**Kick-off memo: strap-on powered walking shoes**

Warehouse and site staff who walk all day want to cover ground faster without changing how they walk. We will build a pair of motorised walking shoes on wheels, worn over the user's own work boots. They sell through our dealers as a premium product. Low weight and reliability come before unit cost. Plan for 3,000 pairs a year.

**Fit**
- Boot sole about 335 mm long and 115 mm wide, bending at the ball of the foot.
- The heel must be free to lift by 35 degrees.
- Sole no more than 80 mm above the floor.
- Rigid width up to 190 mm. No more than 15 mm may stick out beyond either end of the boot.
- Pair mass 3.8 kg.

**Performance**
- Wearer up to 100 kg, at times on one shoe, with hard steps.
- 400 W of drive per shoe from a 21.6 V supply, the voltage that our dealers' test sets use.
- Adds 7 km/h to the wearer's own walk on the flat.
- Walks up ramps of 8 degrees, and brakes going down.
- Must not roll back at push-off.
- 10 km on a charge. Recharges within 2.5 hours from a USB-C supply.

**Use and safety**
- Indoor floors and wet yards: IP44.
- Passes over 8 mm sills.
- One action stops both shoes gently. The other foot must not work the controls by accident.
- Dealers change wheels and batteries with hand tools.

**Making it**
We assemble and test in house and have a general machine shop. Regular suppliers cover sheet metal, plastics, rubber, textiles, castings in the common light alloys, forgings, extrusions, gears, heat treatment, coating and electronics.

---

**What one foot has to carry**

One shoe carries the whole wearer, 981 N. For a hard step I allow 2.5 kN on a single axle, or 1.25 kN a wheel.

On the 8 degree ramp, wearer and shoes weigh about 1,024 N. With 29 mm wheels the climb takes 1,024 × sin 8° × 0.029 = 4.1 N m, and rolling resistance at 2% adds 0.6 N m. One planted shoe therefore needs 4.7 N m.

**Six wheels and a bending sole**

A rigid four-wheeled skate is simpler, but the heel can't lift while the toe stays down. I split the shoe at the ball of the foot. The toe section has one axle and the rear body has two, 85 and 178 mm apart.

All six wheels are alike, 58 mm across and 22 mm wide, which puts the deck at 68 mm. The middle pair stands widest, 168 mm over the tyres, for side stability. The front pair tucks under the nose.

**A hinge with no pin**

A plain pin could share the middle axle's line. The deck is 39 mm above it, so 40 degrees of fold would shift the deck's edge by 39 × sin 40° = 25 mm under the sole. The right centre is 6 mm above the deck, where the shift is only 4 mm, but the boot is in the way there.

So two steel leaves carry the toe section, with curved slots that run on cam followers at 55.5 and 23 mm from that centre. Through the fold the middle axle changes its height against the centre by about 7 mm. The toe section tips by some 3 degrees, and both wheel pairs stay down.

With the wearer on the front wheels at full fold, each leaf takes 490 N × 91 mm = 45 N m. That presses the front slot's end on its roller with about 800 N. The leaves are 3 mm 42CrMo4 at 48 HRC. I estimate 550 MPa in them, still to be tested. A hard step there would bring 550 × 2,500 / 981 = 1,400 MPa, about their yield point, so they must be thicker.

**One motor for four wheels**

Hub motors would remove the gears, but each would need 2.5 N m at peak inside a rim 48 mm across and 18 mm wide. A 46 × 36 mm outrunner gives only 1.7 N m at 40 A. One such motor with a reduction does the work of four.

It lies crosswise between the middle and rear axles. A 13-tooth pinion drives a 52-tooth wheel. From there a 17-tooth pinion drives three idlers forward and one rearward, to 28-tooth axle gears. Both idler counts are odd, so both axles turn the same way. Gears need no tensioning, as belts would.

- The ratio is 52/13 × 28/17 = 6.59.
- At 230 rpm a volt and 92% efficiency the wheels get 0.25 N m an ampere: 5.3 N m at 21 A and 10 N m at 40 A.
- Unloaded they reach 754 rpm, which is 8.2 km/h.
- If one axle takes the whole peak, the 17-tooth pinion sees 6.6 N m / 8.5 mm = 780 N. On a 6 mm face that is about 430 MPa at the root, so the gears are case-hardened 16MnCr5.

The front axle isn't driven. A roller clutch in the toe carrier lets it turn forward only. It holds 12.2 N m, or 420 N at the tread, against a push-off of about a quarter of body weight, 245 N.

**Axles and wheels**

Each axle is a 42CrMo4 tube in two 6900 bearings set close to the wheels. The overhang is 9.5 mm, so a landing bends it with 1.25 kN × 9.5 mm = 11.9 N m. At a driven axle's 9.4 mm waist, bored 4.2 mm, that is about 150 MPa, against some 900 at yield when quenched and tempered. The bearings have less in hand, as 1.25 kN is about their static rating. Shocks call for 1.5 times that, so larger bearings must go in.

A wheel is a TPU tyre moulded on a glass-filled nylon hub, round an aluminium core. A round pilot centres it, a square drives it and one screw holds it.

**Two castings as the backbone**

Housing and gear cover are aluminium A380 die castings with 1.5 mm walls. Milling from solid would waste most of the block at 6,000 shoes a year. Casting asks for draft and for machining stock at the bearing seats, which are then milled. The four idler pins are pressed into the housing and enter close bores in the cover, so they also line up the two halves.

A web divides gears from electronics. A rib over the rear axle, split between both castings, carries the heel pocket. Magnesium would take a third off these castings. I chose aluminium because it stands wet yards better beside steel parts, and the mass target suffers for it.

Deck and toe plate are ribbed PA6-GF30 mouldings. The side covers are PC-ABS, flame-retardant on the battery side. Only housing, gear cover and side covers are handed. All other made pieces serve both shoes.

**Energy, heat and stopping**

Six 18650 cells in series give 21.6 V and 65 Wh. A waist pack would lighten the foot, but it needs a cable down each leg. At 400 W the cells give 18.5 A, and they are rated for 30 A.

The motor's base and the plate under it are bedded in thermal paste on a thick land of the gear cover. The rated 5.3 N m at the wheels assumes walking, where each shoe drives half the time. Without a pause I estimate 3.7 N m.

The motor also brakes. What full cells can't accept goes to four resistors on the housing, 130 W at most.

The light is also the stop key: a press ramps both shoes down. It faces the other foot, so it is sunk 1.3 mm. A tyre's 5.5 mm shoulder enters the 6.8 mm window by only 1.2 mm.

**Leads and water**

All leads stay in the rear body and none crosses the hinge. The motor's leads pass a sealed tunnel beside the gears. Leads to the inner cover have service loops, so the cover comes off before they are unplugged.

Flat gaskets with hard stops close the two electrical rooms, and a third closes the gear case. Lip seals guard the driven axles, a membrane vents the battery bay, and the motor plate is bedded in liquid sealant.

**Holding the boot**

Straps cross toe and instep, and a third runs round the heel. The rear ones hang on nylon wings riveted to a steel plate across the deck. A 500 N pull at one wing acts 37 mm from the outer screw. That is 18.5 N m, or about 1,200 MPa across the countersunk hole of a 2.5 mm plate. Even 42CrMo4 at 44 HRC would have too little to spare there for what holds the foot. The plate is therefore 3 mm of that steel, at 1,200 × (2.5 / 3)² = 830 MPa against some 1,250 at yield, and its channel leaves 1 mm of deck under it.

**Assembly and service**

1. Pins, seals, axles and idlers go into the housing. The gear cover brings the drive shaft into mesh.
2. Drive wheel, motor unit, resistors, drive board and battery follow, then the side covers.
3. The toe section slides over two horns on the rear body, and the cam followers are screwed in through its slots.
4. Wheels, toe plate, deck and straps come last.

A middle or rear wheel comes off with one screw. For a front one the toe plate must come off first, with three more. The battery is behind two cover screws and four more, which also hold the drive board.

**Check against the brief**

The changes called for above and below aren't in the model yet. They hold up its release, and so does the buyer's answer on the mass.

- Boot: met as drawn, 334 × 115 mm, and 108 mm wide between wings 110 mm apart; other boots to be tried.
- Heel lift: met, 40 degrees at the hinge and about 37 against the floor, for 35 asked.
- Sole height: met, 68 mm on the deck and 71 mm on the unloaded heel plate, of 80 allowed.
- Width: met, 168 of 190 mm. Overhang: met, 7 of 15 mm at the toe and none at the heel.
- Mass: missed. I estimate 2.19 kg a shoe, about 4.4 kg the pair. Question to the buyer: is that acceptable, or may the cells go to the waist, which saves 12 × 45 g = 0.54 kg but still leaves 3.84 kg and puts a cable down each leg?
- 100 kg and hard steps: axles calculated. Bearings and leaves must change as said; they and the mouldings are then to be tested.
- 400 W at 21.6 V: met while walking, 18.5 A against the motor's rated 21 A. Without a pause missed by my estimate, 3.7 / 0.25 × 21.6 = 320 W; that needs better cooling of the motor.
- 7 km/h: missed on a fresh charge, when the cap for ramps can hold the shoes to about 4 km/h. After that 8.2 km/h unloaded; loaded speed to be tested, also with a warm housing, when the cap can lower it again.
- Ramp: met by calculation while walking, 5.3 against 4.7 N m. Going down with full cells, the resistors hold the wearer to 130 W / 122 N = 1.07 m/s, about 4 km/h, and less as the housing warms. Entered at 7 km/h, the ramp would feed in 122 N × 1.94 m/s = 237 W and the shoes would run away. The controller therefore caps the speed, on the flat too, at what cells and resistors can brake at the time; to be tested. For 7 km/h on a fresh charge the charger, now set to 24.7 V against 25.2 V when full, must stop further short; how far is to be worked out and costs range.
- No roll-back: on the flat the clutch holds by calculation, 420 against 245 N; grip on wet floors to be tested. On the ramp the slope adds 142 N, too close for an assumed push: it must be measured there, or a stronger clutch fitted.
- Range: to be tested. 130 Wh over 10 km allows a mean 47 N at the cells, and less because the charger stops short of full, against about 20 N of rolling resistance.
- Charging: 3 Ah at 1.8 A takes 1.7 hours plus the taper; to be tested. In turn the shoes would take over 3.3 hours, so the supply needs two ports of 46 W.
- IP44: to be tested.
- Sills: the shoe clears them between its wheels, with 9.6 mm under the motor plate's ears. Whether the small wheels roll over one is to be tested. From a stand, half the wearer on one axle takes 490 N × 20 mm = 9.8 N m, nearly the whole peak; if they fail, the wheels must grow.
- Stopping: to be tested. There is no mechanical brake, so a loss of supply can let the shoes run on a ramp; a brake for that case has to be designed. Accidental presses: not met. A tyre misses the key by only 0.1 mm, and the thinner edge of the other toe plate could reach it. The key must move to the shoe's outer side, out of the other foot's reach; its seal and lead have to be worked out.
- Hand-tool service: met, at most four screws for a wheel and six for the battery.
- Reliability: not shown; the life of gears, bearings and tyres is to be worked out.
- Cost: not costed. Four handed pieces need eight sets of tools.

design.py (build123d, millimetres) builds the pieces and their assembly, and ends with product, the parts list, where each made piece names the folder of its shop programs. Part 1 of 4:

FILE: design.py
"""A pair of strap-on powered walking shoes with six wheels each.

Shoe frame: x runs rearward from the middle axle, z up from the floor, y across. Handed pieces are
drawn for the right shoe, whose light looks toward -y and whose motor looks toward +y.
"""
import functools
import math

from build123d import *


RIGHT, LEFT = 1, -1
HANDS = (RIGHT, LEFT)

RIGHT_YAW, RIGHT_PITCH, LEFT_YAW = 17, 13, 60
LEFT_AT = (265, -90)
FOLD = {RIGHT: 7, LEFT: 0}

# ---- Wheels and axles
WHEEL_R, WHEEL_W, TREAD_ROUND = 29, 22, 5.5
RIM_R, DISC_R, RIM_W, TYRE_LIP_R = 25.8, 20, 18, 24.5
HUB_WALL, RIM_WALL, HUB_D, HUB_RIBS = 1.7, 1.9, 18, 16
HUB_RIB_T, HUB_RIB_DRAFT = 1.2, 0.5  # a rib at its root, and its draft in degrees
HUB_RIB_KNEE, HUB_RIB_SWEEP = 18, 20  # where a rib's edge turns out toward the rim's, and its radius there
FRONT, MIDDLE, REAR = (-85, WHEEL_R), (0, WHEEL_R), (178, WHEEL_R)
TRACK = {FRONT: 28, MIDDLE: 73, REAR: 50}  # centre line to the middle of a wheel
AXLE_D, AXLE_BORE, AXLE_FLATS, FLAT_LENGTH, AXLE_THREAD = 10, 4.2, 8, 10.6, 11.5  # tubes with square ends
AXLE_WAIST, AXLE_CENTRE = 9.4, 5.6  # between a driven axle's journals, and the centre holes
AXLE_END, WHEEL_SEAT = 7.2, 7.5  # from the middle of a wheel to the axle's end and to the screw's head
INSERT_HEX, INSERT_D, INSERT_COLLAR, SQUARE_PLAY = 13, 12.6, 2, 0.04  # metal core of a wheel
WHEEL_FLATS = AXLE_FLATS - 0.08  # an axle's square under a wheel, which only drives: the round pilot centres
BOSS_REACH, END_PLAY = 6.5, 0.1  # the bosses reach into the wheels and end so far from their middles
BEARING_D, BEARING_W, BOSS_D, BOSS_WALL, BOSS_TAPER = 22, 6, 25.6, 1.7, 1 / 48  # 6900 bearing, sealed on both sides (2RS) at the wheels
SEAL_D, SEAL_W = 18, 4  # 10 x 18 x 4 lip seal
CLUTCH_BORE, CLUTCH_D, CLUTCH_W = 12, 18, 16  # HF1216 roller clutch, 12.2 N m
BOSS_END = {axle: y - BOSS_REACH for axle, y in TRACK.items()}

# ---- Toe hinge: the leaves ride on rollers, along arcs about a centre above the deck
PIVOT, FOLD_RANGE = (6, 74), 40
HINGE_ARCS = ((55.5, -160.5), (23, -90))  # radius and angle of the front and the rear roller
ROLLER_D, ROLLER_W, STUD_D, STUD_L, STUD_THREAD = 10, 6, 5, 10, 5  # CFS5 cam follower
SLOT_PLAY, LEAF_RIM, LEAF_EYE, LEAF_T = 0.12, 3.6, 2.7, 3
KNUCKLE_Y, HORN_Y, HORN_R = 35.4, 25.4, 5.6  # the horns carry the front rollers
SLIDER_D, SLIDER_T, SLIDER_REACH, SLIDER_TURNS = 14, 1.6, 7.5, (-26, 0)  # a slider lies so far from its roller, at these angles
PEG_D, PEG_L, PEG_REACH = 4, 3.5, 9.6
LEAF_Y = KNUCKLE_Y + SLIDER_T + 0.2
LEAF_SCREWS = ((-20, 57.5), (-52, 40.5))
SPIGOT_D, SPIGOT_L, SPIGOT_PLAY = 7, 2.8, 0.1

# ---- Gear train: 52/13 x 28/17 = 6.59 to 1
FAST_MODULE, PINION_TEETH, WHEEL_TEETH, PINION_SHIFT = 0.8, 13, 52, 0.3
MODULE, SHAFT_TEETH, IDLER_TEETH, AXLE_TEETH = 1, 17, 34, 28
BACKLASH, FACE, FAST_FACE = 0.08, 6, 4
RATIO = WHEEL_TEETH / PINION_TEETH * AXLE_TEETH / SHAFT_TEETH
PIN_D, PIN_L = 6, 16
NEEDLE_D, IDLER_NEEDLE_W, SHAFT_NEEDLE_W = 10, 8, 6  # HK0608 and HK0606 needle bearings
GEAR_HUB_D, GEAR_HUB_L = 15.5, 4.5
GEAR_SEAT_D, GEAR_FLATS, GEAR_COLLAR = 12, 10.5, 1.5  # a driven axle swells to a driving square, with a collar behind it
PRESS, SEAT_FIT = 0.02, 0.01  # interference of pins and drawn cups, and of ball bearings in their seats

# ---- Layers across the gearbox
WALL, LID_T, COVER_WALL = 1.5, 1.7, 1.5  # of the castings, of the gear cover's plate, and of the side covers
COVER_DRAFT = 0.8  # degrees
CORNER_R, ROOT_R = 0.8, 0.5  # in mouldings: between walls, and at the roots of bosses and ribs
WEB_Y, GEAR_RIM_Y, BAY_RIM_Y = 14.2, 25, -24
PAD_Y, PIN_Y, GEAR_Y = 17, 12.5, 18.2
GEAR_GASKET_T, BAY_GASKET_T, SQUEEZE = 0.5, 1, 0.8
MOTOR_GASKET_T, FOAM_SQUEEZE = 2, 0.7
COVER_Y = GEAR_RIM_Y + SQUEEZE * GEAR_GASKET_T  # the housing's ears stand to here, and the cover lands on them
POST_Y, FAST_Y, PLATE_Y, PLATE_T = 33, 33.5, 41, 1.5
MOTOR_Y = PLATE_Y + PLATE_T
STOCK = 0.5
MOTOR_D, MOTOR_L, MOTOR_SHAFT_D, MOTOR_FLAT, MOTOR_PILOT_D, MOTOR_PCD = 46, 36, 5, 2, 14, 25
MOTOR_TURN = 188  # where its sockets point
HEAT_LAND = 3.2  # the wall under the motor's base, which leads its heat into the gear cover
CLINCH_D = 4.2  # shank of an M3 clinch nut

# ---- Deck, covers and toe plate
DECK_TOP, DECK_SEAT, DECK_T = 68, 64, 1.7
BAY_X, BAY_Z, BAY_ROUND = (33, 145), (17.5, DECK_SEAT), 6
BAY_MID = sum(BAY_Z) / 2
FACE_Y, FACE_LEAN, TUCK_X, TUCK_ANGLE = 73.5, 0.03, 102, 16
INNER_RIM_Y, OUTER_RIM_Y = BAY_RIM_Y - SQUEEZE * BAY_GASKET_T, MOTOR_Y + FOAM_SQUEEZE * MOTOR_GASKET_T
POD_R, POD_Y = 26.8, 82.5
SHOULDER, SHOULDER_R = (87, 41), 22  # the blend ahead of the pod
SCOOP_SIZE, SCOOP_DEPTH = (19, 11.5), 2.6  # round the motor cover's front screw
LIGHT, LIGHT_SIZE, SOCKET, SOCKET_SIZE = (82, 36), (20, 6), (56, 36), (14, 8)
RECESS_DEPTH, WINDOW_PLAY = 4, 0.4
TAB_HEIGHT = 9  # of the socket cap's tab over the floor of the recess
KEY_Y, KEY_PLAY, KEY_WEB, SWITCH_H = -65.5, 0.8, 0.6, 2.5  # the light is the power button
KEY_SUNK = 1.3  # under the cover's face, where a finger reaches it and a tyre doesn't
TETHER, TETHER_D = (42.5, 36), 2.6  # anchor of the socket cap
WELL_FLOOR, GASKET_STOP_D = {-1: 2.2, 1: 2.9}, 5  # under the cover screws on each side
ARCH_R = 32
HEEL_X, HEEL_W, HEEL_FLOOR, CUSHION_T = (152, 196), 56, 61, 8
HEEL_STROKE, HEEL_SKIRT, HEEL_SKIRT_T = 3, 3, 1.4  # the heel plate stands so far above the deck; its skirt guides it in the pocket
SADDLE_TOP = HEEL_FLOOR - 2.6  # the heel pocket bears on a rib over the rear axle
SADDLE_T, SADDLE_Y, SADDLE_FOOT = 3.6, HEEL_W / 2 + 3, 6  # the rib reaches under both side walls of the pocket, and its feet run on along the axle bosses
TREAD_T = 1
SEAM_W, SEAM_Y = 0.6, 61.8  # the side covers' rear seam runs on up the deck's flanks
TOE_OUTLINE = [(4, 74, 3), (-40, 74, 100), (-88, 55.5, 60), (-124, 22, 42)]  # x, y, corner radius
TOE_BELLY = [(4, 59, 3), (-40, 59, 60), (-66, 51, 25), (-85, 22, 20)]
BELLY_Z, TOE_ROOM_Y = 47, 43.5
TOE_CORNER_R, POCKET_R = 1.2, 0.6  # between the plate and its hull, and in the hull's pockets
DECK_OUTLINE = [(6, 76, 3), (100, 74.5, 60), (146, 63, 60), (200, 50, 14), (205, 26, 30)]

# ---- Fastening points (x, z) or (x, y)
BAY_SCREWS = ((40, 44), (137, 40))
MOTOR_COVER_SCREWS = ((61, 49), (137, 37))
POST_SCREWS = {MIDDLE: ((-15, 14.5), (17.2, 16.8), (24.8, 59.7), (-9, 55.4)), REAR: ((161, 17), (195, 17), (167, 51))}  # round the axle bosses
FLAT_SCREWS = ((44, 17.5), (49.6, 49.7), (83.3, 17.8), (92.2, 59.5), (122.5, 20.6), (122.5, 53.4))
CASE_SCREWS = POST_SCREWS[MIDDLE] + POST_SCREWS[REAR] + FLAT_SCREWS
PLATE_SCREWS = ((71, 14), (135, 14), (138.8, 57.4))
PLATE_DOWELS = ((104.5, 18), (104.5, 56))
PLATE_THREAD, DOWEL_DEPTH = 8, 7.4
DOWEL_HOLE, DOWEL_SLOT = 3.02, (4, 3.06)  # the lower dowel places the motor plate; the upper one only clocks it, in a slot that points at the lower one
DECK_SCREWS = ((15, 29.7), (15, -29.7))
STRAP_PLATE_X, STRAP_SCREW_PITCH = 130, 19.5
STRAP_SCREWS = [(STRAP_PLATE_X, k * STRAP_SCREW_PITCH) for k in (1, 0, -1)]
TOE_SCREWS = ((LEAF_SCREWS[0][0], 16), (LEAF_SCREWS[0][0], -16), (FRONT[0], 0))
TUNNEL, TUNNEL_SIZE, TUNNEL_ROUND = (70, 56.5), (21.6, 8.8), 1.2  # passes the motor's plugs, the larger 20 x 8
LEAD_D, LEAD_PITCH = 2.4, 4.4  # three phases of 2 mm2 and the sensors' lead
MOTOR_LEADS = [LEAD_PITCH * (k - 1.5) for k in range(4)]
VENT, VENT_D = (129.5, 51.5), 2.6
BRAKE_SCREWS = [(x, 58.6) for x in (52, 86.8, 97.6, 108.4)]  # hold the brake resistors on the housing's web
BRAKE_SIZE, BRAKE_HOLE, BRAKE_PINS = (10.4, 16.2, 3.2), 3.2, (5.08, 2.5)  # TO-220: body, its hole's place from the end, pitch and length of the pins
BRAKE_OHMS, BRAKE_THREAD, BRAKE_SENSOR = 1.2, 5.6, (BRAKE_SCREWS[1][0], 43.3)

# ---- Power module
CELL_D, CELL_L, CELL_SHOULDER, CELL_PITCH = 18.4, 65, 63.8, 18.9
SLEEVE_T, SLEEVE_L, SPACER_W = 0.2, 51, 6.5  # fishpaper round each cell between the carriers, and the carriers' posts between the cells
LINK_T, LINK_W, LINK_TAB, TERMINAL_W, TERMINAL_LEG = 0.3, 12, (3.4, 8.5), 8, (3.7, 5.8)  # a tab's width and reach; a leg's place and height
PACK = (81, -25.5, BAY_MID)
CARRIER_FLOOR, CARRIER_DEPTH, TAB_REACH, TAB_SPREAD, TAB_T = 1.2, 7, 4, 13, 2
PACK_HALF, PACK_HIGH = CELL_L / 2 + LINK_T + CARRIER_FLOOR, CELL_PITCH + 1.1
PACK_CUSHION, PACK_CUSHION_Y = (66, 12, 2.5), -37
BOARD_T = 1.6
GAP_PAD, GAP_PAD_SIZE, GAP_PAD_T = (69, 44), (22, 15), 6
THERMISTOR_X = 100
DRIVE_BOARD_Y, DRIVE_BOARD_X, DRIVE_BOARD_H = 8.8, (38.5, 142.4), 39
MODULE_SCREWS = [(PACK[0] + a * (PACK_HALF + TAB_REACH), BAY_MID + b * TAB_SPREAD) for a in (-1, 1) for b in (-1, 1)]
POWER_BOARD_Y, POWER_BOARD_X, POWER_BOARD_H = -58.6, (46.5, 130), 31
PHASE_SOCKETS = [(TUNNEL[0] + x, TUNNEL[1] - BAY_MID) for x in MOTOR_LEADS[:3]]  # on the boards: x, and y from the board's middle line
XT60_PITCH, XT60_H, XT60_CONTACT = 7.2, 24, 10.2  # the heights of the mated pair and of its contacts
DRIVE_PLUGS = {"hall": (93, 0), "power": (134, -10.2), "link": (138.6, 10.2), "brake": (108.5, 0)}
POWER_PLUGS = {"cells": (124.6, 0), "out plus": (117.4, 3), "out minus": (117.4, -2), "taps": (117.2, -9.8), "link": (117.2, 10.2)}
POWER_SCREWS = [(x, LIGHT[1] + b * 11.5) for x in (50.5, 100) for b in (-1, 1)]

# ---- Straps
WEBBING_T, FACING_T, WEBBING_W, FACING_W, HEEL_STRAP_W = 1, 1.5, 25, 30, 30
FACING_ROUND, HEM_L = 5, 14
TAPE_T, TAPE_W = 0.7, 25  # hook tape and loop tape, each as pressed
WING_Y, WING_T, WING_FOOT, STRAP_SLOT_W = 55, 3, DECK_TOP + 0.2, 4
STRAP_PLATE_T, STRAP_PLATE_BEND = 3, 5
STRAP_PLATE_W, STRAP_PLATE_NECK, STRAP_PLATE_EYE = 20, 12, 4.2  # at the outer screws, at the bends, and round the rivets
RIVET_Z = 78.5
RIVETS = ((118, RIVET_Z), (135, RIVET_Z))
SLOT_RIVET, SLOT_RIVET_D = (142.5, 95), 2.5  # under the heel strap's slot
TOE_STRAP_X, TOE_SLOT_Y, TOE_FACING_SHIFT = -39, 65, 13
INSTEP_SLOT, INSTEP_TILT, INSTEP_FACING_SHIFT = (77, 116), 131, 13
HEEL_SLOT, HEEL_TILT, HEEL_SLOT_RIM = (129, 110), 20, 0.6
BUCKLE_L, BUCKLE_W, BUCKLE_T, BUCKLE_SLOT = 36, 32, 4, 12
TOE_BUCKLE, INSTEP_BUCKLE = ((60, 118), -38), ((54, 36), -48)  # centre and slope in the strap's plane


# ---- Places worked out from the sizes
def polar(centre, radius, angle):
    return centre[0] + radius * math.cos(math.radians(angle)), centre[1] + radius * math.sin(math.radians(angle))


def heading(a, b):
    return math.degrees(math.atan2(b[1] - a[1], b[0] - a[0]))


def apart(teeth_a, teeth_b, module=MODULE):
    return module * (teeth_a + teeth_b) / 2


def meeting(a, ra, b, rb, hand):
    """The point ra from a and rb from b, to the left (1) or right (-1) of the line between them."""
    d = math.dist(a, b)
    return polar(a, ra, heading(a, b) + hand * math.degrees(math.acos((ra**2 + d**2 - rb**2) / (2 * ra * d))))


MOTOR = (96.5, 37)  # on the axis of the pod
SHAFT = polar(MOTOR, apart(PINION_TEETH, WHEEL_TEETH, FAST_MODULE), 0)
_first = polar(MIDDLE, apart(AXLE_TEETH, IDLER_TEETH), 14)
_third = polar(SHAFT, apart(SHAFT_TEETH, IDLER_TEETH), 180)
IDLERS = (
    _first,
    meeting(_first, apart(IDLER_TEETH, IDLER_TEETH), _third, apart(IDLER_TEETH, IDLER_TEETH), -1),
    _third,
    meeting(SHAFT, apart(SHAFT_TEETH, IDLER_TEETH), REAR, apart(IDLER_TEETH, AXLE_TEETH), 1),
)
HINGE_PINS = [polar(PIVOT, *arc) for arc in HINGE_ARCS]
SLIDER_PEGS = [polar(at, PEG_REACH, turn) for at, turn in zip(HINGE_PINS, SLIDER_TURNS)]
MOTOR_SCREWS = [polar(MOTOR, MOTOR_PCD / 2, MOTOR_TURN + 90 * k) for k in range(4)]
CELLS = [(i * CELL_PITCH, j * CELL_PITCH) for i, j in ((1, -0.5), (0, -0.5), (-1, -0.5), (-1, 0.5), (0, 0.5), (1, 0.5))]  # in series order


# ---- Sketch and feature helpers
def side(y):
    """The plane at y whose x and y are the shoe's x and z; its normal is -y."""
    return Plane.XZ.offset(-y)


def polygon(corners):
    """A polygon of (x, y) or (x, y, corner radius)."""
    clockwise = sum(a[0] * b[1] - b[0] * a[1] for a, b in zip(corners, [*corners[1:], corners[0]])) < 0
    with BuildSketch() as sketch:
        Polygon(*[c[:2] for c in corners][::-1 if clockwise else 1], align=None)
        for c in corners:
            if len(c) > 2:
                fillet(sketch.vertices().sort_by_distance((*c[:2], 0))[0], c[2])
    return sketch.sketch


def both_sides(half, inset=0):
    """A plan outline that is symmetric about y = 0, from its corners on the +y side."""
    outline = polygon(half + [(x, -y, *r) for x, y, *r in reversed(half)])
    return grown(outline, -inset) if inset else outline


def grown(outline, amount):
    with BuildSketch() as sketch:
        add(outline)
        offset(amount=amount)
    return sketch.sketch


def panel(xs, ys, radius):
    with BuildSketch() as sketch:
        with Locations((sum(xs) / 2, sum(ys) / 2)):
            RectangleRounded(abs(xs[1] - xs[0]), abs(ys[1] - ys[0]), radius)
    return sketch.sketch


def oblong(centre, length, width, angle=0):
    with BuildSketch() as sketch:
        with Locations(centre):
            SlotOverall(length, width, rotation=angle)
    return sketch.sketch


def strut(a, b, width):
    """A round-ended strip from a to b."""
    return oblong(((a[0] + b[0]) / 2, (a[1] + b[1]) / 2), math.dist(a, b) + width, width, heading(a, b))


def cluster(circles, *others, blend=0):
    """Circles (centre, radius) and other outlines run together, their valleys rounded by blend."""
    with BuildSketch() as sketch:
        for centre, radius in circles:
            with Locations(centre):
                Circle(radius)
        for other in others:
            add(other)
        if blend:
            offset(amount=blend)
            offset(amount=-blend)
    return sketch.sketch


def drafted(outline, start, end, angle, axis="Y"):
    """The outline, true at start, drawn along Y or Z to end and narrowing by the draft angle."""
    plane, way = (side(start), Vector(0, end - start, 0)) if axis == "Y" else (Plane.XY.offset(start), Vector(0, 0, end - start))
    with BuildPart() as prism:
        extrude(plane * outline, way.length, dir=way)
        if angle:
            draft(prism.faces().filter_by(plane, reverse=True), Plane(plane.origin, z_dir=way), angle)
    return prism.part


def sharp_edges(body):
    """The edges of a body that are not blended, each with the normals of its two faces."""
    normals = {}
    for face in body.faces():
        for edge in face.edges():
            normals.setdefault(edge, []).append(face.normal_at(edge @ 0.5))
    return {edge: pair for edge, pair in normals.items() if pair[0].get_angle(pair[-1]) > 15}


def inside_corners(body):
    """The edges at which two faces meet in a notch."""
    return ShapeList(edge for edge, (a, b) in sharp_edges(body).items() if body.is_inside(edge @ 0.5 + (a - b) * 0.02))


def round_ended(body, axis, radius):
    """The body with its far end along the axis rounded, so that it leaves a pocket without a sharp corner."""
    with BuildPart() as core:
        add(body)
        fillet(core.faces().sort_by(axis)[-1].edges(), radius)
    return core.part


def swollen(body, radius):
    """The body grown by radius all round, which rounds its edges."""
    with BuildPart() as larger:
        add(body)
        offset(amount=radius)
    return larger.part


def turned(steps):
    """A round body about Z through (diameter, z) steps."""
    with BuildPart() as body:
        with BuildSketch(Plane.XZ):
            Polygon((0, steps[0][1]), *[(d / 2, z) for d, z in steps if d], (0, steps[-1][1]), align=None)
        revolve(axis=Axis.Z)
    return body.part


def along_y(centre, *steps):
    """A round body through (diameter, y) steps, on the axis across the shoe at centre (x, z)."""
    return turned(steps).moved(Pos(centre[0], 0, centre[1]) * Rot(-90, 0, 0))


def along_z(centre, *steps):
    return turned(steps).moved(Pos(*centre))


def slab(xs, ys, zs):
    return Solid.make_box(*(abs(b - a) for a, b in (xs, ys, zs)), Plane((min(xs), min(ys), min(zs))))


def handed(shape, hand):
    with BuildPart() as piece:
        add(shape)
        if hand == LEFT:
            mirror(about=Plane.XZ, mode=Mode.REPLACE)
    return piece.part


def countersunk(d, top, bottom):
    """Steps of a clearance hole for an ISO 10642 screw whose head is flush at top."""
    way, head, hole = math.copysign(1, bottom - top), 2.24 * d, {3: 3.4, 4: 4.5}[d]
    return (head, top), (hole, top + way * (head - hole) / 2), (hole, bottom)


TAP_DRILL, PITCH = {3: 2.5, 4: 3.3, 5: 4.2}, {3: 0.5, 4: 0.7, 5: 0.8}


def tapped(d, mouth, depth):
    """Steps of a blind tapped hole that runs a signed depth from mouth."""
    way = math.copysign(1, depth)
    floor = mouth + depth + way * 2 * PITCH[d]
    return (d, mouth), (d, mouth + depth), (TAP_DRILL[d], mouth + depth), (TAP_DRILL[d], floor), (0, floor + way * 0.18 * TAP_DRILL[d])


# ---- Wheels: the axis is Z, and +Z looks outward
def hub_envelope():
    """The hub's outside, which the tyre is moulded round; the rib at the parting keys the tyre."""
    half, face = RIM_W / 2, WHEEL_W / 2 - 0.6
    rim, disc = 2 * RIM_R, 2 * DISC_R
    return turned([(rim - 0.4, -half), (rim, -0.8), (rim + 2, -0.7), (rim + 2.1, 0), (rim + 2, 0.7), (rim, 0.8), (rim - 0.4, half), (disc, half), (disc - 1.6, face)])


def driving_square(play, d=AXLE_D, across=AXLE_FLATS):
    """A square whose corners are left on the journal's round."""
    with BuildSketch() as sketch:
        Circle((d + play) / 2)
        Rectangle(across + play, across + play, mode=Mode.INTERSECT)
    return sketch.sketch


INSERT_Z, AXLE_SHOULDER = END_PLAY - BOSS_REACH, AXLE_END - FLAT_LENGTH
PILOT_BORE = [(AXLE_D + 0.8, INSERT_Z), (AXLE_D + SQUARE_PLAY, INSERT_Z + 0.4), (AXLE_D + SQUARE_PLAY, AXLE_SHOULDER)]


def insert_outside():
    """A hexagon between two collars, which the hub is moulded round."""
    low, high, r = INSERT_Z + INSERT_COLLAR, WHEEL_SEAT - INSERT_COLLAR, INSERT_D / 2
    with BuildPart() as insert:
        section = polygon([(0, INSERT_Z), (r, INSERT_Z), (r, low, 0.4), (INSERT_HEX, low), (INSERT_HEX, high), (r, high, 0.4), (r, WHEEL_SEAT), (0, WHEEL_SEAT)])
        revolve(Plane.XZ * section, Axis.Z)
        with BuildSketch():
            RegularPolygon(INSERT_HEX / 2, 6, major_radius=False)
        extrude(amount=WHEEL_W, both=True, mode=Mode.INTERSECT)
    return insert.part


def make_wheel_insert():
    """Centred by its round bore and driven by its square one; the wheel screw clamps it to the axle's shoulder"""
    with BuildPart() as insert:
        add(insert_outside())
        add(turned(PILOT_BORE), mode=Mode.SUBTRACT)
        extrude(driving_square(SQUARE_PLAY), WHEEL_SEAT, both=True, mode=Mode.SUBTRACT)
    return insert.part


def make_wheel_hub():
    half, face, nose = RIM_W / 2, WHEEL_W / 2 - 0.6, INSERT_Z + 1
    floor, inside = face - HUB_WALL, RIM_R - RIM_WALL
    # A pocket between boss, rim and two ribs, open toward the shoe
    with BuildPart() as pocket:
        section = polygon([(HUB_D / 2 - 0.15, -half), (inside, -half), (inside - 0.2, half - HUB_WALL + 0.3, CORNER_R), (DISC_R - 2, floor, 5), (HUB_D / 2 + 0.1, floor, 1.2)])
        revolve(Plane.XZ * section, Axis.Z, 360 / HUB_RIBS)
        rib = drafted(panel((0, RIM_R), (-HUB_RIB_T / 2, HUB_RIB_T / 2), ROOT_R), floor + 0.1, -half - 0.1, HUB_RIB_DRAFT, "Z")
        with PolarLocations(0, HUB_RIBS):
            add(rib, mode=Mode.SUBTRACT)
        fillet([edge for edge in sharp_edges(pocket.part) if edge.center().Z > 0.1 - half], ROOT_R)
    with BuildPart() as hub:
        add(hub_envelope())
        # The ribs clear the axle boss, then sweep out to carry the rim over its whole width
        revolve(Plane.XZ * polygon([(0, -half), (inside + 0.2, -half), (HUB_RIB_KNEE, nose, HUB_RIB_SWEEP), (0, nose)]), Axis.Z, mode=Mode.SUBTRACT)
        with PolarLocations(0, HUB_RIBS):
            add(pocket.part, mode=Mode.SUBTRACT)
        # Face: a ring groove and the recess for the screw
        with BuildSketch(Plane.XZ):
            Polygon((12, face), (12.5, face - 0.5), (13.5, face - 0.5), (14, face), align=None)
        revolve(axis=Axis.Z, mode=Mode.SUBTRACT)
        add(turned([(INSERT_D, WHEEL_SEAT), (14.5, face)]), mode=Mode.SUBTRACT)
        add(insert_outside(), mode=Mode.SUBTRACT)
    return hub.part


def make_tyre():
    half = WHEEL_W / 2
    with BuildPart() as tyre:
        section = polygon([(DISC_R + 0.3, -half), (WHEEL_R - 0.2, -half, TREAD_ROUND), (WHEEL_R, 0), (WHEEL_R - 0.2, half, TREAD_ROUND), (DISC_R + 0.9, half), (DISC_R + 0.3, RIM_W / 2 + 0.6)])
        revolve(Plane.XZ * section, Axis.Z)
        # Toward the shoe it ends in a lip on the rim's edge
        add(turned([(2 * TYRE_LIP_R + 0.6, -half), (2 * TYRE_LIP_R, -RIM_W / 2)]), mode=Mode.SUBTRACT)
        add(hub_envelope(), mode=Mode.SUBTRACT)
    return tyre.part


# ---- Toe plate: a rounded nose over a hull that leans in toward the front wheels
def toe_hull(belly, levels):
    """From the belly's (z, inset) up through the outline at each (z, inset)."""
    with BuildPart() as hull:
        loft([Plane.XY.offset(belly[0]) * both_sides(TOE_BELLY, belly[1])] + [Plane.XY.offset(z) * both_sides(TOE_OUTLINE, inset) for z, inset in levels], ruled=True)
    return hull.part


def toe_strap_slots():
    return [oblong((TOE_STRAP_X, s * TOE_SLOT_Y), WEBBING_W + 3, STRAP_SLOT_W) for s in (1, -1)]


def toe_tread_outline():
    return both_sides([(0, 60.5, 3), (-55, 60.5, 1), (-56, 64, 1.5), (-86, 52.3, 55), (-120, 20.5, 38)])


def toe_pocket(shape):
    """Rounded everywhere but at its mouth"""
    with BuildPart() as pocket:
        add(shape)
        fillet([edge for edge in sharp_edges(pocket.part) if edge.center().Z < DECK_TOP - TREAD_T - 0.1], POCKET_R)
    return pocket.part


def make_toe_plate():
    top, under = DECK_TOP - TREAD_T, DECK_SEAT
    with BuildPart() as plate:
        add(toe_hull((BELLY_Z, 0), ((under - 2, 1.5), (under, 0), (under + 2.4, 0.1), (DECK_TOP, 2.2))))
        add(drafted(grown(toe_tread_outline(), 0.3), DECK_TOP, top, 5, "Z"), mode=Mode.SUBTRACT)
        # Room for the wheels, the carrier and the leaves, and arches over the middle wheels
        wheel_room = drafted(both_sides([(20, TOE_ROOM_Y, 2), (-72, TOE_ROOM_Y, 20), (-95.5, TOE_ROOM_Y + 0.5, 8), (-119.5, 20, 30)]), BELLY_Z, under, 1, "Z")
        add(round_ended(wheel_room, Axis.Z, TOE_CORNER_R), mode=Mode.SUBTRACT)
        for s in (1, -1):  # ribbed underside
            for xs, ys in (((-14, 1), (1, 17)), ((-14, 1), (19, 34)), ((-20, 1), (45, 60)), ((-41, -26), (1, 20)), ((-41, -26), (22, 41)), ((-56, -43), (1, 16)), ((-56, -43), (18, 34)),
                           ((-76, -60), (1, 20)), ((-76, -60), (22, 41)), ((-100, -78), (8, 36))):
                add(round_ended(drafted(panel(xs, (s * ys[0], s * ys[1]), 2), under - 4, under + 1.2, 2, "Z"), Axis.Z, CORNER_R), mode=Mode.SUBTRACT)
        arch = polygon([(-33, BELLY_Z - 1), (-22, under - 1, 8), (-8, under, 10), (20, under), (20, BELLY_Z - 1)])
        extrude(side(0) * arch, 90, both=True, mode=Mode.SUBTRACT)
        for s, slot in zip((1, -1), toe_strap_slots()):
            notch = panel((TOE_STRAP_X - 15.5, TOE_STRAP_X + 22), (s * (TOE_SLOT_Y - 4), s * 90), 1.5)
            add(round_ended(drafted(notch, BELLY_Z, under - 0.5, 1, "Z"), Axis.Z, CORNER_R), mode=Mode.SUBTRACT)
            add(drafted(slot, DECK_TOP, under - 1, 1, "Z"), mode=Mode.SUBTRACT)
        # The hull is cored from above, under the tread
        room = toe_hull((BELLY_Z + 2.2, 1.5), ((under + 0.5, 2.6), (DECK_TOP, 2.5)))
        arch_wall = extrude(side(0) * grown(arch, 2), 90, both=True, mode=Mode.PRIVATE)
        for s in (1, -1):
            for corners in ([(-22, 45.2), (-22, 59.2), (-37, 59.2), (-37, 45.2)], [(-38.6, 45.2), (-38.6, 59.2), (-53, 59.2), (-53, 45.2)],
                            [(-54.6, 45.2), (-54.6, 58), (-57, 62.8), (-72, 57), (-72, 45.2)], [(-73.6, 45.6), (-73.6, 56.2), (-83, 51.8), (-91.6, 45.6)]):
                pocket = drafted(polygon([(x, s * y, 1.2) for x, y in corners]), top, BELLY_Z, 1, "Z")
                add(toe_pocket((pocket - arch_wall) & room), mode=Mode.SUBTRACT)
        for at in TOE_SCREWS:
            add(along_z(at, *countersunk(4, top, under)), mode=Mode.SUBTRACT)
    return plate.part


def make_toe_tread():
    with BuildPart() as tread:
        extrude(toe_tread_outline(), TREAD_T, dir=(0, 0, 1))
        add([along_z(at, (9.6, 0), (9.6, TREAD_T)) for at in TOE_SCREWS], mode=Mode.SUBTRACT)
    return tread.part


# ---- Rear deck: a chamfered plate with two rails that rise into ears, and skirts round the wheels
def deck_rail(s):
    """Sections along x: foot on the deck's edge, shoulder of the chamfer, and crest."""
    inner = WING_Y + WING_T + 0.4
    rows = [(9, 75.2, (70, DECK_TOP + 0.2), (inner + 1, DECK_TOP + 0.3)), (94, 73.8, (66, 71.5), (inner + 1, 72)), (112, 70.6, (66, 69), (inner + 1, 69.5)), (146, 62.6, (60, DECK_TOP + 0.2), (inner + 0.5, DECK_TOP + 0.3))]
    with BuildPart() as rail:
        loft([Plane.YZ.offset(x) * polygon([(s * y, z) for y, z in ((foot, DECK_SEAT + 1.4), shoulder, crest, (inner, DECK_TOP - 0.5), (inner, DECK_SEAT + 2))]) for x, foot, shoulder, crest in rows], ruled=True)
    return rail.part


def deck_ear(s):
    foot = DECK_SEAT + 1
    profile = polygon([(84, foot), (124, 85, 10), (138, 80, 8), (148, foot)])
    inner = WING_Y + WING_T + 2.6
    with BuildPart() as ear:
        extrude(side(0) * profile, 80, both=True)
        blade = polygon([(s * inner, foot), (s * (inner + 0.4), 86), (s * (inner + 1.9), 86), (s * (inner + 3.6), foot)])
        extrude(Plane.YZ * blade, 160, dir=(1, 0, 0), mode=Mode.INTERSECT)
        add(drafted(both_sides(DECK_OUTLINE, 0.3), foot, 86, 1, "Z"), mode=Mode.INTERSECT)
    return ear.part


def ear_blend(s):
    """Runs the ear out along the deck's edge, past the start of the tail skirt."""
    foot = DECK_SEAT + 1.2
    with BuildPart() as blend:
        add(drafted(polygon([(x, s * y) for x, y in ((134, 63.6), (146, 62.3), (174, 55.5), (174, 52.3), (146, 59.1), (140, 60.4), (134, 60.4))]), foot, 80, 2, "Z"))
        extrude(side(0) * polygon([(130, foot), (130, 78), (139, 78), (150, 72.5, 20), (174, foot + 1), (174, foot)]), 80, both=True, mode=Mode.INTERSECT)
    return blend.part


def heel_outline(play=0):
    return panel((HEEL_X[0] - play, HEEL_X[1] + play), (-HEEL_W / 2 - play, HEEL_W / 2 + play), 10 + play)


def make_rear_deck():
    under = DECK_TOP - DECK_T
    with BuildPart() as deck:
        loft([Plane.XY.offset(z) * both_sides(DECK_OUTLINE, inset) for z, inset in ((DECK_SEAT, 0), (DECK_SEAT + 1.5, 0.2), (DECK_TOP, 2.6))], ruled=True)
        for s in (1, -1):
            add(deck_rail(s))
            add(deck_ear(s))
            add(ear_blend(s))
        # Ribbed underside
        bays = [(xs, ys, under) for xs in ((22, 44), (45.6, 68), (69.6, 92), (93.6, 118)) for ys in ((0.8, 28), (29.6, 57))]
        bays += [((10.5, 20.4), (0.8, 23), under), ((8.5, 20.4), (36.5, 71), under), ((22, 44), (58.6, 71), under + 0.4), ((45.6, 70), (58.6, 69.5), under + 1.4), ((71.6, 100), (60, 68), under + 2.4),
                 ((140.6, 145.4), (29.6, 57), under), ((142, 148), (0.8, 28), under), ((185.6, 195), (33, 46), under),
                 ((101.6, 116), (58.6, 67), under + 0.6), ((147, 184), (32.5, 50.5), under), ((14, 28), (LEAF_Y - 0.7, LEAF_Y + LEAF_T + 1.8), under)]
        add([drafted(panel(xs, (s * ya, s * yb), 2), DECK_SEAT, top, 3, "Z") for xs, (ya, yb), top in bays for s in (1, -1)], mode=Mode.SUBTRACT)
        # Skirts: round the tail, and behind the middle wheels
        tail = drafted(both_sides(DECK_OUTLINE), DECK_SEAT, 42, 0.7, "Z") - drafted(both_sides(DECK_OUTLINE, DECK_T), 42, DECK_SEAT, 0.7, "Z")
        gaps = [drafted(panel(xs, (-90, 90), 1), 41, DECK_SEAT + 1, 0.7, "Z") for xs in ((0, 10), (BAY_X[0] - 0.8, BAY_X[1] + 1))]
        arches = [along_y(axle, (2 * ARCH_R, s * (TRACK[axle] - WHEEL_W / 2 - 2)), (2 * ARCH_R, s * 90)) for axle in (MIDDLE, REAR) for s in (1, -1)]
        add((tail - gaps - arches).solids())
        add([drafted(panel((BAY_X[1], BAY_X[1] + SEAM_W), (s * SEAM_Y, s * FACE_Y), 0.2), DECK_SEAT, RIVET_Z, -2, "Z") for s in (1, -1)], mode=Mode.SUBTRACT)
        # Pocket for the heel cushion, and channel for the strap plate, which runs on under the wings' gate marks
        add(drafted(heel_outline(2.2), DECK_SEAT, SADDLE_TOP, 1, "Z"))
        add(drafted(heel_outline(0.4), DECK_TOP, HEEL_FLOOR, 1, "Z"), mode=Mode.SUBTRACT)
        add(drafted(grown(strap_plate_plan(WING_Y + WING_T - 0.4), 0.4), DECK_TOP, DECK_TOP - STRAP_PLATE_T, 2, "Z"), mode=Mode.SUBTRACT)
        for at in DECK_SCREWS:
            add(along_z(at, *countersunk(4, DECK_TOP, DECK_SEAT)), mode=Mode.SUBTRACT)
        for at in STRAP_SCREWS:
            add(along_z(at, (3.6, DECK_TOP - STRAP_PLATE_T), (3.4, DECK_SEAT)), mode=Mode.SUBTRACT)
    return deck.part


def make_heel_cushion():
    with BuildPart() as cushion:
        extrude(heel_outline(-HEEL_SKIRT_T - 0.6), CUSHION_T, dir=(0, 0, 1))
    return cushion.part


def make_heel_plate():
    """A cap whose underside lies on the cushion at z = 0; the heel sinks it until the sole meets the deck"""
    thickness = DECK_TOP + HEEL_STROKE - HEEL_FLOOR - CUSHION_T
    with BuildPart() as plate:
        add(drafted(heel_outline(), -HEEL_SKIRT, thickness, 1.5, "Z"))
        chamfer(plate.faces().sort_by(Axis.Z)[-1].edges(), 0.6)
        add(drafted(heel_outline(-HEEL_SKIRT_T), -HEEL_SKIRT, 0, 2, "Z"), mode=Mode.SUBTRACT)
        for k in range(-3, 4):  # grip grooves
            add(drafted(oblong((sum(HEEL_X) / 2 + 5 * k, 0), HEEL_W - 16, 2.4, 90), thickness, thickness - 0.3, 10, "Z"), mode=Mode.SUBTRACT)
    return plate.part


# ---- Side covers: faceted cups that are pulled across the shoe
def bay_outline(inset=0):
    return panel((BAY_X[0] + inset, BAY_X[1] - inset), (BAY_Z[0] + inset, BAY_Z[1] - inset), BAY_ROUND - inset)


def cover_cup(s, rim, inset=0, overrun=0):
    """The cover's outside on the side s of the shoe, or with inset its room, which may overrun the rim."""
    tuck, draft = (math.tan(math.radians(angle)) for angle in (TUCK_ANGLE, COVER_DRAFT))
    facets = [((0, FACE_Y, DECK_SEAT), (0, 1, -FACE_LEAN)), ((TUCK_X, FACE_Y, DECK_SEAT), (tuck, 1, -FACE_LEAN)), ((108, 70.8, 43), (0.32, 1, -0.24)),
              ((0, 72.3, 23), (0, 1, -1)), ((36, FACE_Y, DECK_SEAT), (-1, 1, 0))]
    with BuildPart() as cup:
        add(drafted(bay_outline(inset - overrun * draft), rim - s * overrun, s * 80, COVER_DRAFT))
        for (x, y, z), (nx, ny, nz) in facets:
            split(bisect_by=Plane((x, s * y, z), z_dir=(nx, s * ny, nz)).offset(-inset), keep=Keep.BOTTOM)
    return cup.part


def cover_room(s, rim):
    return swollen(cover_cup(s, rim, COVER_WALL + CORNER_R, overrun=1), CORNER_R)


def screw_well(at, s, seat, mouth=80):
    """The tube (outside) and the deep counterbore (inside) for a cover screw whose boss ends at seat."""
    tube = along_y(at, (9.4, seat), (10.5, s * mouth))
    wall = min(BAY_X, key=lambda end: abs(end - at[0]))
    if abs(wall - at[0]) < 10:
        tube += drafted(panel((at[0], wall), (at[1] - 4.4, at[1] + 4.4), 0.5), seat, s * mouth, -0.6)
    well = along_y(at, (3.4, seat - 2 * s), (3.5, seat + s * WELL_FLOOR[s]), (6.4, seat + s * WELL_FLOOR[s]), (7.5, s * mouth))
    return tube, well


def socket_recess(inset=0):
    outline = polygon([(36.5, 26.5, 3), (72, 26, 2), (64, 45, 5), (36.5, 52, 3)])
    floor = -FACE_Y + RECESS_DEPTH + inset
    return drafted(grown(outline, inset) if inset else outline, -FACE_Y, floor, 25)


def tail_scoop(inset=0):
    """The flared mouth of the inner cover's rear screw well; the sloping facet cuts it to a drop."""
    return along_y(BAY_SCREWS[1], (6.6 + 2 * inset, -57), (16.6 + 2 * inset, -66))


def light_tube(play=0):
    return drafted(oblong(LIGHT, LIGHT_SIZE[0] + 3.6 + play, LIGHT_SIZE[1] + 3.6 + play), KEY_Y, -80, -1)


@functools.cache
def inner_cover():
    outside = cover_cup(-1, INNER_RIM_Y)
    with BuildPart() as cover:
        add(outside)
        add(cover_room(-1, INNER_RIM_Y), mode=Mode.SUBTRACT)
        mid_wall = cover_cup(-1, INNER_RIM_Y, COVER_WALL / 2)
        posts = [along_y(at, (4.6, POWER_BOARD_Y), (5.2, -80)) for at in POWER_SCREWS]
        for features in ([*posts, light_tube()], [socket_recess(COVER_WALL + 0.2)], [screw_well(at, -1, INNER_RIM_Y)[0] for at in BAY_SCREWS]):
            add([feature & mid_wall for feature in features])
            fillet(inside_corners(cover.part), ROOT_R)
        add(tail_scoop(COVER_WALL) & mid_wall)
        # Stops that pass through the gasket and set its squeeze
        add([along_y(at, (GASKET_STOP_D, INNER_RIM_Y), (GASKET_STOP_D - 0.1, BAY_RIM_Y)) for at in BAY_SCREWS])
        add([socket_recess(), tail_scoop()], mode=Mode.SUBTRACT)
        for opening in inner_cover_openings():
            add(opening, mode=Mode.SUBTRACT)
        for at in POWER_SCREWS:
            add(along_y(at, (1.8, POWER_BOARD_Y), (1.7, POWER_BOARD_Y - 6.5)), mode=Mode.SUBTRACT)
    return cover.part


def inner_cover_openings():
    behind = -FACE_Y + RECESS_DEPTH + COVER_WALL + 0.2
    windows = [drafted(oblong(at, size[0] + play, size[1] + play), -FACE_Y, end, 0.6) for at, size, play, end in ((LIGHT, LIGHT_SIZE, KEY_PLAY, KEY_Y), (SOCKET, SOCKET_SIZE, WINDOW_PLAY, behind))]
    return windows + [along_y(TETHER, (TETHER_D + 0.1, -FACE_Y), (TETHER_D, behind))] + [screw_well(at, -1, INNER_RIM_Y)[1] for at in BAY_SCREWS]


def make_inner_cover(hand):
    return handed(inner_cover(), hand)


def pod(inset=0):
    d, end = 2 * (POD_R - inset), POD_Y - inset
    return along_y(MOTOR, (d, OUTER_RIM_Y), (d - 1.1, end - 3 + 0.4 * inset), (d - 7 + 0.8 * inset, end))


def pod_shoulder(inset=0):
    d = 2 * (SHOULDER_R - inset)
    return along_y(SHOULDER, (d + 0.2, FACE_Y - 5), (d, FACE_Y - 1.5 - 0.4 * inset), (d - 15 + 1.2 * inset, POD_Y - 1.5 - inset))


def pod_room(shape):
    with BuildPart() as room:
        add(shape(COVER_WALL))
        fillet(room.edges().filter_by(GeomType.CIRCLE).sort_by(Axis.Y)[1:], CORNER_R)
    return room.part


def screw_scoop(inset=0):
    outline = oblong(MOTOR_COVER_SCREWS[0], SCOOP_SIZE[0] + 2 * inset, SCOOP_SIZE[1] + 2 * inset, 90)
    return drafted(outline, FACE_Y, FACE_Y - SCOOP_DEPTH - inset, 22)


def motor_room_outline(inset=0):
    return cluster([(MOTOR, POD_R - inset)], bay_outline(inset))


def motor_cover_wells():
    return [screw_well(at, 1, OUTER_RIM_Y) for at in MOTOR_COVER_SCREWS]


@functools.cache
def motor_cover():
    with BuildPart() as cover:
        add(cover_cup(1, OUTER_RIM_Y))
        add(cover_room(1, OUTER_RIM_Y), mode=Mode.SUBTRACT)
        mid_wall = cover_cup(1, OUTER_RIM_Y, COVER_WALL / 2)
        backing = screw_scoop(COVER_WALL) & mid_wall
        for features in ([backing], [tube & mid_wall for tube, _ in motor_cover_wells()]):
            add(features)
            fillet(inside_corners(cover.part), ROOT_R)
        add(pod() + pod_shoulder() - mid_wall)
        add(pod_room(pod) + pod_room(pod_shoulder) - backing, mode=Mode.SUBTRACT)
        # Stops that land on the motor plate and set the gasket's squeeze
        add([along_y(at, (GASKET_STOP_D + 1.1, OUTER_RIM_Y), (GASKET_STOP_D + 1, MOTOR_Y)) for at in MOTOR_COVER_SCREWS])
        add(screw_scoop(), mode=Mode.SUBTRACT)
        add([well for _, well in motor_cover_wells()], mode=Mode.SUBTRACT)
        add(along_y(MOTOR, (38, POD_Y), (37, POD_Y - 0.4)), mode=Mode.SUBTRACT)
    return cover.part


def make_motor_cover(hand):
    return handed(motor_cover(), hand)


def make_light_lens():
    """A translucent key whose face looks along +Z; its web lies on z = 0, on the end of the cover's tube."""
    larger, top = lambda by: oblong((0, 0), LIGHT_SIZE[0] + by, LIGHT_SIZE[1] + by), FACE_Y - FACE_LEAN * (DECK_SEAT - LIGHT[1]) - KEY_SUNK + KEY_Y
    switch = KEY_Y - POWER_BOARD_Y + SWITCH_H + 0.2
    with BuildPart() as lens:
        # A sleeve that is stretched onto the tube, and the web that lets the key move
        add(drafted(larger(5.8), -KEY_WEB, 2.5, 1, "Z"))
        add(drafted(larger(3.4), 2.5, 0, 1, "Z"), mode=Mode.SUBTRACT)
        add(drafted(larger(0), 0, top, 1, "Z"))
        # Pockets over the lamps, and the plunger for the switch
        add([drafted(oblong((s * 5.4, 0), 6, 3), -KEY_WEB, top - 1.8, 2, "Z") for s in (1, -1)], mode=Mode.SUBTRACT)
        add(turned([(3, switch), (4, -KEY_WEB)]))
    return lens.part


def make_socket_cap():
    """A plug for the USB-C opening; its flange lies on z = 0, on the floor of the recess."""
    wall, larger = COVER_WALL + 0.35, lambda by: oblong((0, 0), SOCKET_SIZE[0] + by, SOCKET_SIZE[1] + by)
    with BuildPart() as cap:
        add(drafted(larger(2.6), 0, 1.4, 10, "Z"))
        # Sealing neck, and a bead that springs out behind the wall
        add(drafted(larger(WINDOW_PLAY + 0.45), 0, -wall, 0.5, "Z"))
        add(drafted(larger(WINDOW_PLAY + 0.9), -wall, -wall - 0.9, 30, "Z"))
        add(drafted(larger(-2.6), -wall - 0.9, -0.2, 2, "Z"), mode=Mode.SUBTRACT)
        # A tab with a ridge for finger and thumb
        add(drafted(oblong((3.4, 0), 8, 2), 1.4, TAB_HEIGHT - 1.2, 1, "Z"))
        add(drafted(oblong((3.4, 0), 8, 2.5), TAB_HEIGHT - 1.2, TAB_HEIGHT, 15, "Z"))
        # The tether, and its barbed stud, which stays in the cover
        anchor = (TETHER[0] - SOCKET[0], 0)
        add(drafted(strut(anchor, (1 - SOCKET_SIZE[0] / 2, 0), 3.5), 0, 0.8, 5, "Z"))
        add(along_z(anchor, (2, -wall - 1.6), (TETHER_D + 1, -wall), (TETHER_D + 0.25, -wall), (TETHER_D + 0.3, 0), (5, 0), (4.6, 1.4)))
    return cap.part


# ---- Strap wings and their plate
def wing_slots():
    return [oblong(at, width + 3, STRAP_SLOT_W, tilt + 90) for at, tilt, width in ((INSTEP_SLOT, INSTEP_TILT, WEBBING_W), (HEEL_SLOT, HEEL_TILT, HEEL_STRAP_W))]


def make_strap_wing():
    """Drawn in the shoe's x and z, and alike on both faces, so that it serves all four places."""
    ahead = polar(INSTEP_SLOT, 8, INSTEP_TILT)
    behind = polar(HEEL_SLOT, 8, HEEL_TILT)
    outline = polygon([(9, WING_FOOT), (9, 71, 1.5), (34, 79, 60), (60, 90, 6), (*polar(ahead, 19, INSTEP_TILT + 90), 5), (*polar(ahead, 20, INSTEP_TILT - 90), 5),
                       (103, 125, 12), (*polar(behind, 23, HEEL_TILT + 90), 9), (*polar(behind, 21, HEEL_TILT - 90), 5), (141, 84, 6), (141, WING_FOOT)])
    with BuildPart() as wing:
        add(drafted(cluster([(SLOT_RIVET, 4.2)], outline, blend=3), 0, WING_T / 2, 1.5, "Z"))
        add(drafted(grown(wing_slots()[1], 3), WING_T / 2, WING_T / 2 + HEEL_SLOT_RIM, 35, "Z"))  # raised rim round the heel strap's slot
        for slot, rim in zip(wing_slots(), (0, HEEL_SLOT_RIM)):
            add(drafted(grown(slot, 0.2), WING_T / 2 + rim, 0, 6, "Z"), mode=Mode.SUBTRACT)
        for at, d in [(at, 4.1) for at in RIVETS] + [(SLOT_RIVET, SLOT_RIVET_D + 0.1)]:
            add(along_z(at, (d, 0), (d, WING_T / 2)), mode=Mode.SUBTRACT)
        # Sunk field between the slots and the foot
        add(drafted(polygon([(44, 76, 1.2), (110, 76, 3), (121, 92, 3), (108, 112, 3), (72, 93, 8)]), WING_T / 2, WING_T / 2 - 0.7, 30, "Z"), mode=Mode.SUBTRACT)
        mirror(about=Plane.XY)
    return wing.part


def band(points, thickness, width):
    """A strip, width along Z, whose middle line runs through (u, v) points with (u, v, radius) at the bends."""
    with BuildPart() as strip:
        extrude(polygon(lifted(points, thickness / 2) + lifted(points, -thickness / 2)[::-1]), width / 2, both=True)
    return strip.part


def turn_at(points, k):
    return (heading(points[k], points[k + 1]) - heading(points[k - 1], points[k]) + 180) % 360 - 180

def lifted(points, by):
    """The same line moved to its left; the bends keep their centres."""
    out = [polar(points[0], by, heading(points[0], points[1]) + 90)]
    for k in range(1, len(points) - 1):
        turn = turn_at(points, k)
        corner = polar(points[k], by / math.cos(math.radians(turn / 2)), heading(points[k - 1], points[k]) + turn / 2 + 90)
        out.append((*corner, points[k][2] - math.copysign(1, turn) * by))
    return out + [polar(points[-1], by, heading(points[-2], points[-1]) + 90)]


def strap_plate_line():
    y, z, radius = WING_Y - STRAP_PLATE_T / 2, DECK_TOP - STRAP_PLATE_T / 2, STRAP_PLATE_BEND + STRAP_PLATE_T / 2
    top = RIVET_Z + STRAP_PLATE_EYE
    return [(-y, top), (-y, z, radius), (y, z, radius), (y, top)]


def strap_plate_plan(end):
    """Widest at the outer screws, where it bends most; it runs on to y = end."""
    widths = [(0, STRAP_PLATE_NECK + 1), (STRAP_SCREW_PITCH - 2, STRAP_PLATE_W), (STRAP_SCREW_PITCH + 3, STRAP_PLATE_W), (WING_Y - 10, STRAP_PLATE_NECK)]
    rear = [(w / 2, -y, 6) for y, w in widths[:0:-1]] + [(w / 2, y, 6) for y, w in widths]
    rear = [(STRAP_PLATE_NECK / 2, -end), *rear, (STRAP_PLATE_NECK / 2, end)]
    return polygon([(STRAP_PLATE_X + s * x, *rest) for s in (1, -1) for x, *rest in rear[::s]])


def strap_plate_head():
    """The cross bar that carries a wing's rivets, on its neck; drawn in the shoe's x and z."""
    neck = polygon([(STRAP_PLATE_X + s * STRAP_PLATE_NECK / 2, z) for s, z in ((-1, DECK_TOP + STRAP_PLATE_BEND), (1, DECK_TOP + STRAP_PLATE_BEND), (1, RIVET_Z), (-1, RIVET_Z))])
    return cluster([], strut(*RIVETS, 2 * STRAP_PLATE_EYE), neck, blend=1.2)


def make_strap_plate():
    """Spring-tempered steel: 500 N at a wing leaves it straight"""
    with BuildPart() as plate:
        add(band(strap_plate_line(), STRAP_PLATE_T, STRAP_PLATE_W).moved(Plane.YZ.offset(STRAP_PLATE_X).location))
        extrude(Plane.XY.offset(DECK_SEAT) * strap_plate_plan(WING_Y + 1), RIVET_Z - DECK_SEAT, dir=(0, 0, 1), mode=Mode.INTERSECT)
        for s in (1, -1):
            add(drafted(strap_plate_head(), s * WING_Y, s * (WING_Y - STRAP_PLATE_T), 0))
        for at in STRAP_SCREWS:
            add(along_z(at, *countersunk(3, DECK_TOP, DECK_SEAT)), mode=Mode.SUBTRACT)
        for at in RIVETS:
            add(along_y(at, (4.1, -WING_Y), (4.1, WING_Y)), mode=Mode.SUBTRACT)
    return plate.part


# ---- Straps: each lies in its own plane, u across the shoe toward the buckle and v away from the anchors
FOLD_R = 1.55
FACING_LIFT = (WEBBING_T + FACING_T) / 2 + 2 * TAPE_T  # from a strap's middle line to its facing's


def beside(a, b, share, by):
    """A point that share of the way from a to b, and by to the left."""
    return polar(polar(a, share * math.dist(a[:2], b[:2]), heading(a, b)), by, heading(a, b) + 90)


def on_buckle(buckle, along, above):
    centre, slope = buckle
    return polar(polar(centre, along, slope), above, slope + 90)


def round_bar(buckle, end, first):
    """The turn round a buckle's upper (-1) or lower (1) bar, starting over (1) or under (-1) it."""
    clear = BUCKLE_T / 2 + WEBBING_T / 2 + 0.05
    return [(*on_buckle(buckle, end * (BUCKLE_SLOT + 1.1), s * clear), FOLD_R) for s in (first, -first)]


def sewn_loop(crown, anchor):
    """The end that passes round the inner anchor's bar and is bar tacked back onto the strap."""
    (outer, inner), low, high = anchor
    tack = [beside(crown[0], crown[1], 0.62, WEBBING_T + 0.1), (*beside(crown[0], crown[1], 0.36, WEBBING_T + 0.1), 6)]
    return tack + [(-outer, high, 3), (-outer, low, FOLD_R), (-inner, low, FOLD_R)]


def heel_flap(crown, lift, start, end):
    """A line that lies on the heel strap, from a share of its run along the outer side to a share of its run across the heel."""
    first, bend, last = [(-u, v, r) for u, v, r in crown]
    return lifted([beside(first, bend, start, 0), bend, last, beside(last, crown[-1], end, 0)], -lift)


def heel_strap(crown, anchor):
    """Round the heel, through the outer wing, and back in a bow as a hook-and-loop flap."""
    (outer, inner), low, high = anchor
    first, *back = heel_flap(crown, WEBBING_T + 2 * TAPE_T, 0.68, 0.72)
    flap = [(inner, low, FOLD_R), (outer, low, FOLD_R), (outer, high - 3, 4), HEEL_BOW, (*first, 12), *back]
    return sewn_loop(crown, anchor) + crown + [(-u, v, r) for u, v, r in crown[::-1]] + flap


def main_strap(crown, anchor, buckle):
    """From the inner anchor over the boot, round the buckle's upper bar and back on top, where the facing is bar tacked to its end."""
    clear, rise = BUCKLE_T / 2 + WEBBING_T / 2 + 0.05, 2 * TAPE_T
    over, under = on_buckle(buckle, -BUCKLE_L / 2 - 4, clear), on_buckle(buckle, -BUCKLE_L / 2 - 1, -clear)
    reach = math.dist(crown[-1][:2], over)
    lead = polar(crown[-1], reach, heading(crown[-1], over) - math.degrees(math.asin(rise / reach)))
    there = [(*beside(crown[-1], lead, 0.78, 0), 6), (*under, 3)]
    return sewn_loop(crown, anchor) + crown + there + round_bar(buckle, -1, -1) + [(*over, 12), beside(crown[-1], lead, 0.3, rise)]


def hem(start, tip):
    """A tail's end is folded back and stitched, so that it can't leave the buckle."""
    back = lambda length, by: beside(start, tip, 1 - length / math.dist(start[:2], tip), -by)
    return [(*tip, FOLD_R), (*back(0, 2 * FOLD_R + WEBBING_T + 0.1), FOLD_R), (*back(HEM_L - 5, WEBBING_T + 0.1), 3), back(HEM_L, WEBBING_T + 0.1)]


def tail_strap(anchor, buckle, tip):
    """From a bar-tacked loop at the outer anchor up round the buckle's lower bar and out as the adjusting tail."""
    (outer, inner), low, high = anchor
    clear = BUCKLE_T / 2 + WEBBING_T / 2 + 0.05
    entry, out = on_buckle(buckle, BUCKLE_L / 2 + 2, -clear), (*on_buckle(buckle, BUCKLE_L / 2 + 8, clear), 20)
    tack = [beside((outer, high), entry, 0.82, WEBBING_T + 0.1), (*beside((outer, high), entry, 0.3, WEBBING_T + 0.1), 3)]
    loop = tack + [(inner, high, 3), (inner, low, FOLD_R), (outer, low, FOLD_R), (outer, high, 4)]
    return loop + [(*entry, 2)] + round_bar(buckle, 1, -1) + [out] + hem(out, tip)


def facing(crown, strap, anchor, tip, bend):
    """The broad band that pulls a strap tight; its hook-and-loop end runs down the inner side, from the height bend to tip."""
    first, hang = strap.index(crown[0]), -anchor[0][0] - FACING_LIFT
    over = lifted(strap[first:first + len(crown) + 1], FACING_LIFT)
    return [(hang, tip), (hang, bend, 20), (*over[1][:2], over[1][2] + 4)] + over[2:-1] + [beside(over[-2], over[-1], 0.85, 0)]


def facing_tape(name, layer, start):
    """Hook tape (layer 0) lies under a facing, and loop tape (1) under that, on the strap; both start at the height start."""
    (u, _), bend, shoulder, crest, *_ = STRAPS[name][0]
    return lifted([(u, start), bend, shoulder, beside(shoulder, crest, 0.55, 0)], -FACING_T / 2 - (layer + 0.5) * TAPE_T)


TOE_ANCHOR = ((TOE_OUTLINE[1][1] + 0.45, TOE_SLOT_Y + 1.1), DECK_SEAT - 1.1, DECK_TOP + 1)  # outer and inner run, under and over the bar
WING_ANCHOR = ((WING_Y + WING_T + 0.6, WING_Y - 0.6), 1.3, 10)
HEEL_ANCHOR = ((WING_ANCHOR[0][0] + HEEL_SLOT_RIM, WING_ANCHOR[0][1] - HEEL_SLOT_RIM), *WING_ANCHOR[1:])
TOE_CROWN = [(-TOE_ANCHOR[0][1], 73, 10), (-54, 114, 25), (-30, 133, 40), (12, 136, 60)]
INSTEP_CROWN = [(-WING_ANCHOR[0][1], 13, 10), (-46, 46, 25), (-22, 66, 30), (14, 66, 30)]
TOE_STRAP = main_strap(TOE_CROWN, TOE_ANCHOR, TOE_BUCKLE)
INSTEP_STRAP = main_strap(INSTEP_CROWN, WING_ANCHOR, INSTEP_BUCKLE)
HEEL_CROWN, HEEL_BOW = [(-HEEL_ANCHOR[0][1], 13, 10), (-41, 64, 40), (-19, 90, 22)], (74, 22, 12)
STRAPS = {  # middle line, thickness, width
    "Toe strap": (TOE_STRAP, WEBBING_T, WEBBING_W),
    "Toe tail": (tail_strap(TOE_ANCHOR, TOE_BUCKLE, (112, 84)), WEBBING_T, WEBBING_W),
    "Toe facing": (facing(TOE_CROWN, TOE_STRAP, TOE_ANCHOR, 60, 73), FACING_T, FACING_W),
    "Instep strap": (INSTEP_STRAP, WEBBING_T, WEBBING_W),
    "Instep tail": (tail_strap(WING_ANCHOR, INSTEP_BUCKLE, (99, -28)), WEBBING_T, WEBBING_W),
    "Instep facing": (facing(INSTEP_CROWN, INSTEP_STRAP, WING_ANCHOR, -10, 12), FACING_T, FACING_W),
    "Heel strap": (heel_strap(HEEL_CROWN, HEEL_ANCHOR), WEBBING_T, HEEL_STRAP_W),
}
TAPES = {
    "Toe hook tape": (facing_tape("Toe facing", 0, 64), TAPE_T, TAPE_W),
    "Toe loop tape": (facing_tape("Toe facing", 1, 64), TAPE_T, TAPE_W),
    "Instep hook tape": (facing_tape("Instep facing", 0, -5), TAPE_T, TAPE_W),
    "Instep loop tape": (facing_tape("Instep facing", 1, -5), TAPE_T, TAPE_W),
    "Heel hook tape": (heel_flap(HEEL_CROWN, WEBBING_T / 2 + 1.5 * TAPE_T, 0.78, 0.66), TAPE_T, TAPE_W),
    "Heel loop tape": (heel_flap(HEEL_CROWN, WEBBING_T / 2 + 0.5 * TAPE_T, 0.78, 0.66), TAPE_T, TAPE_W),
}


def make_strap(name):
    return band(*STRAPS[name])
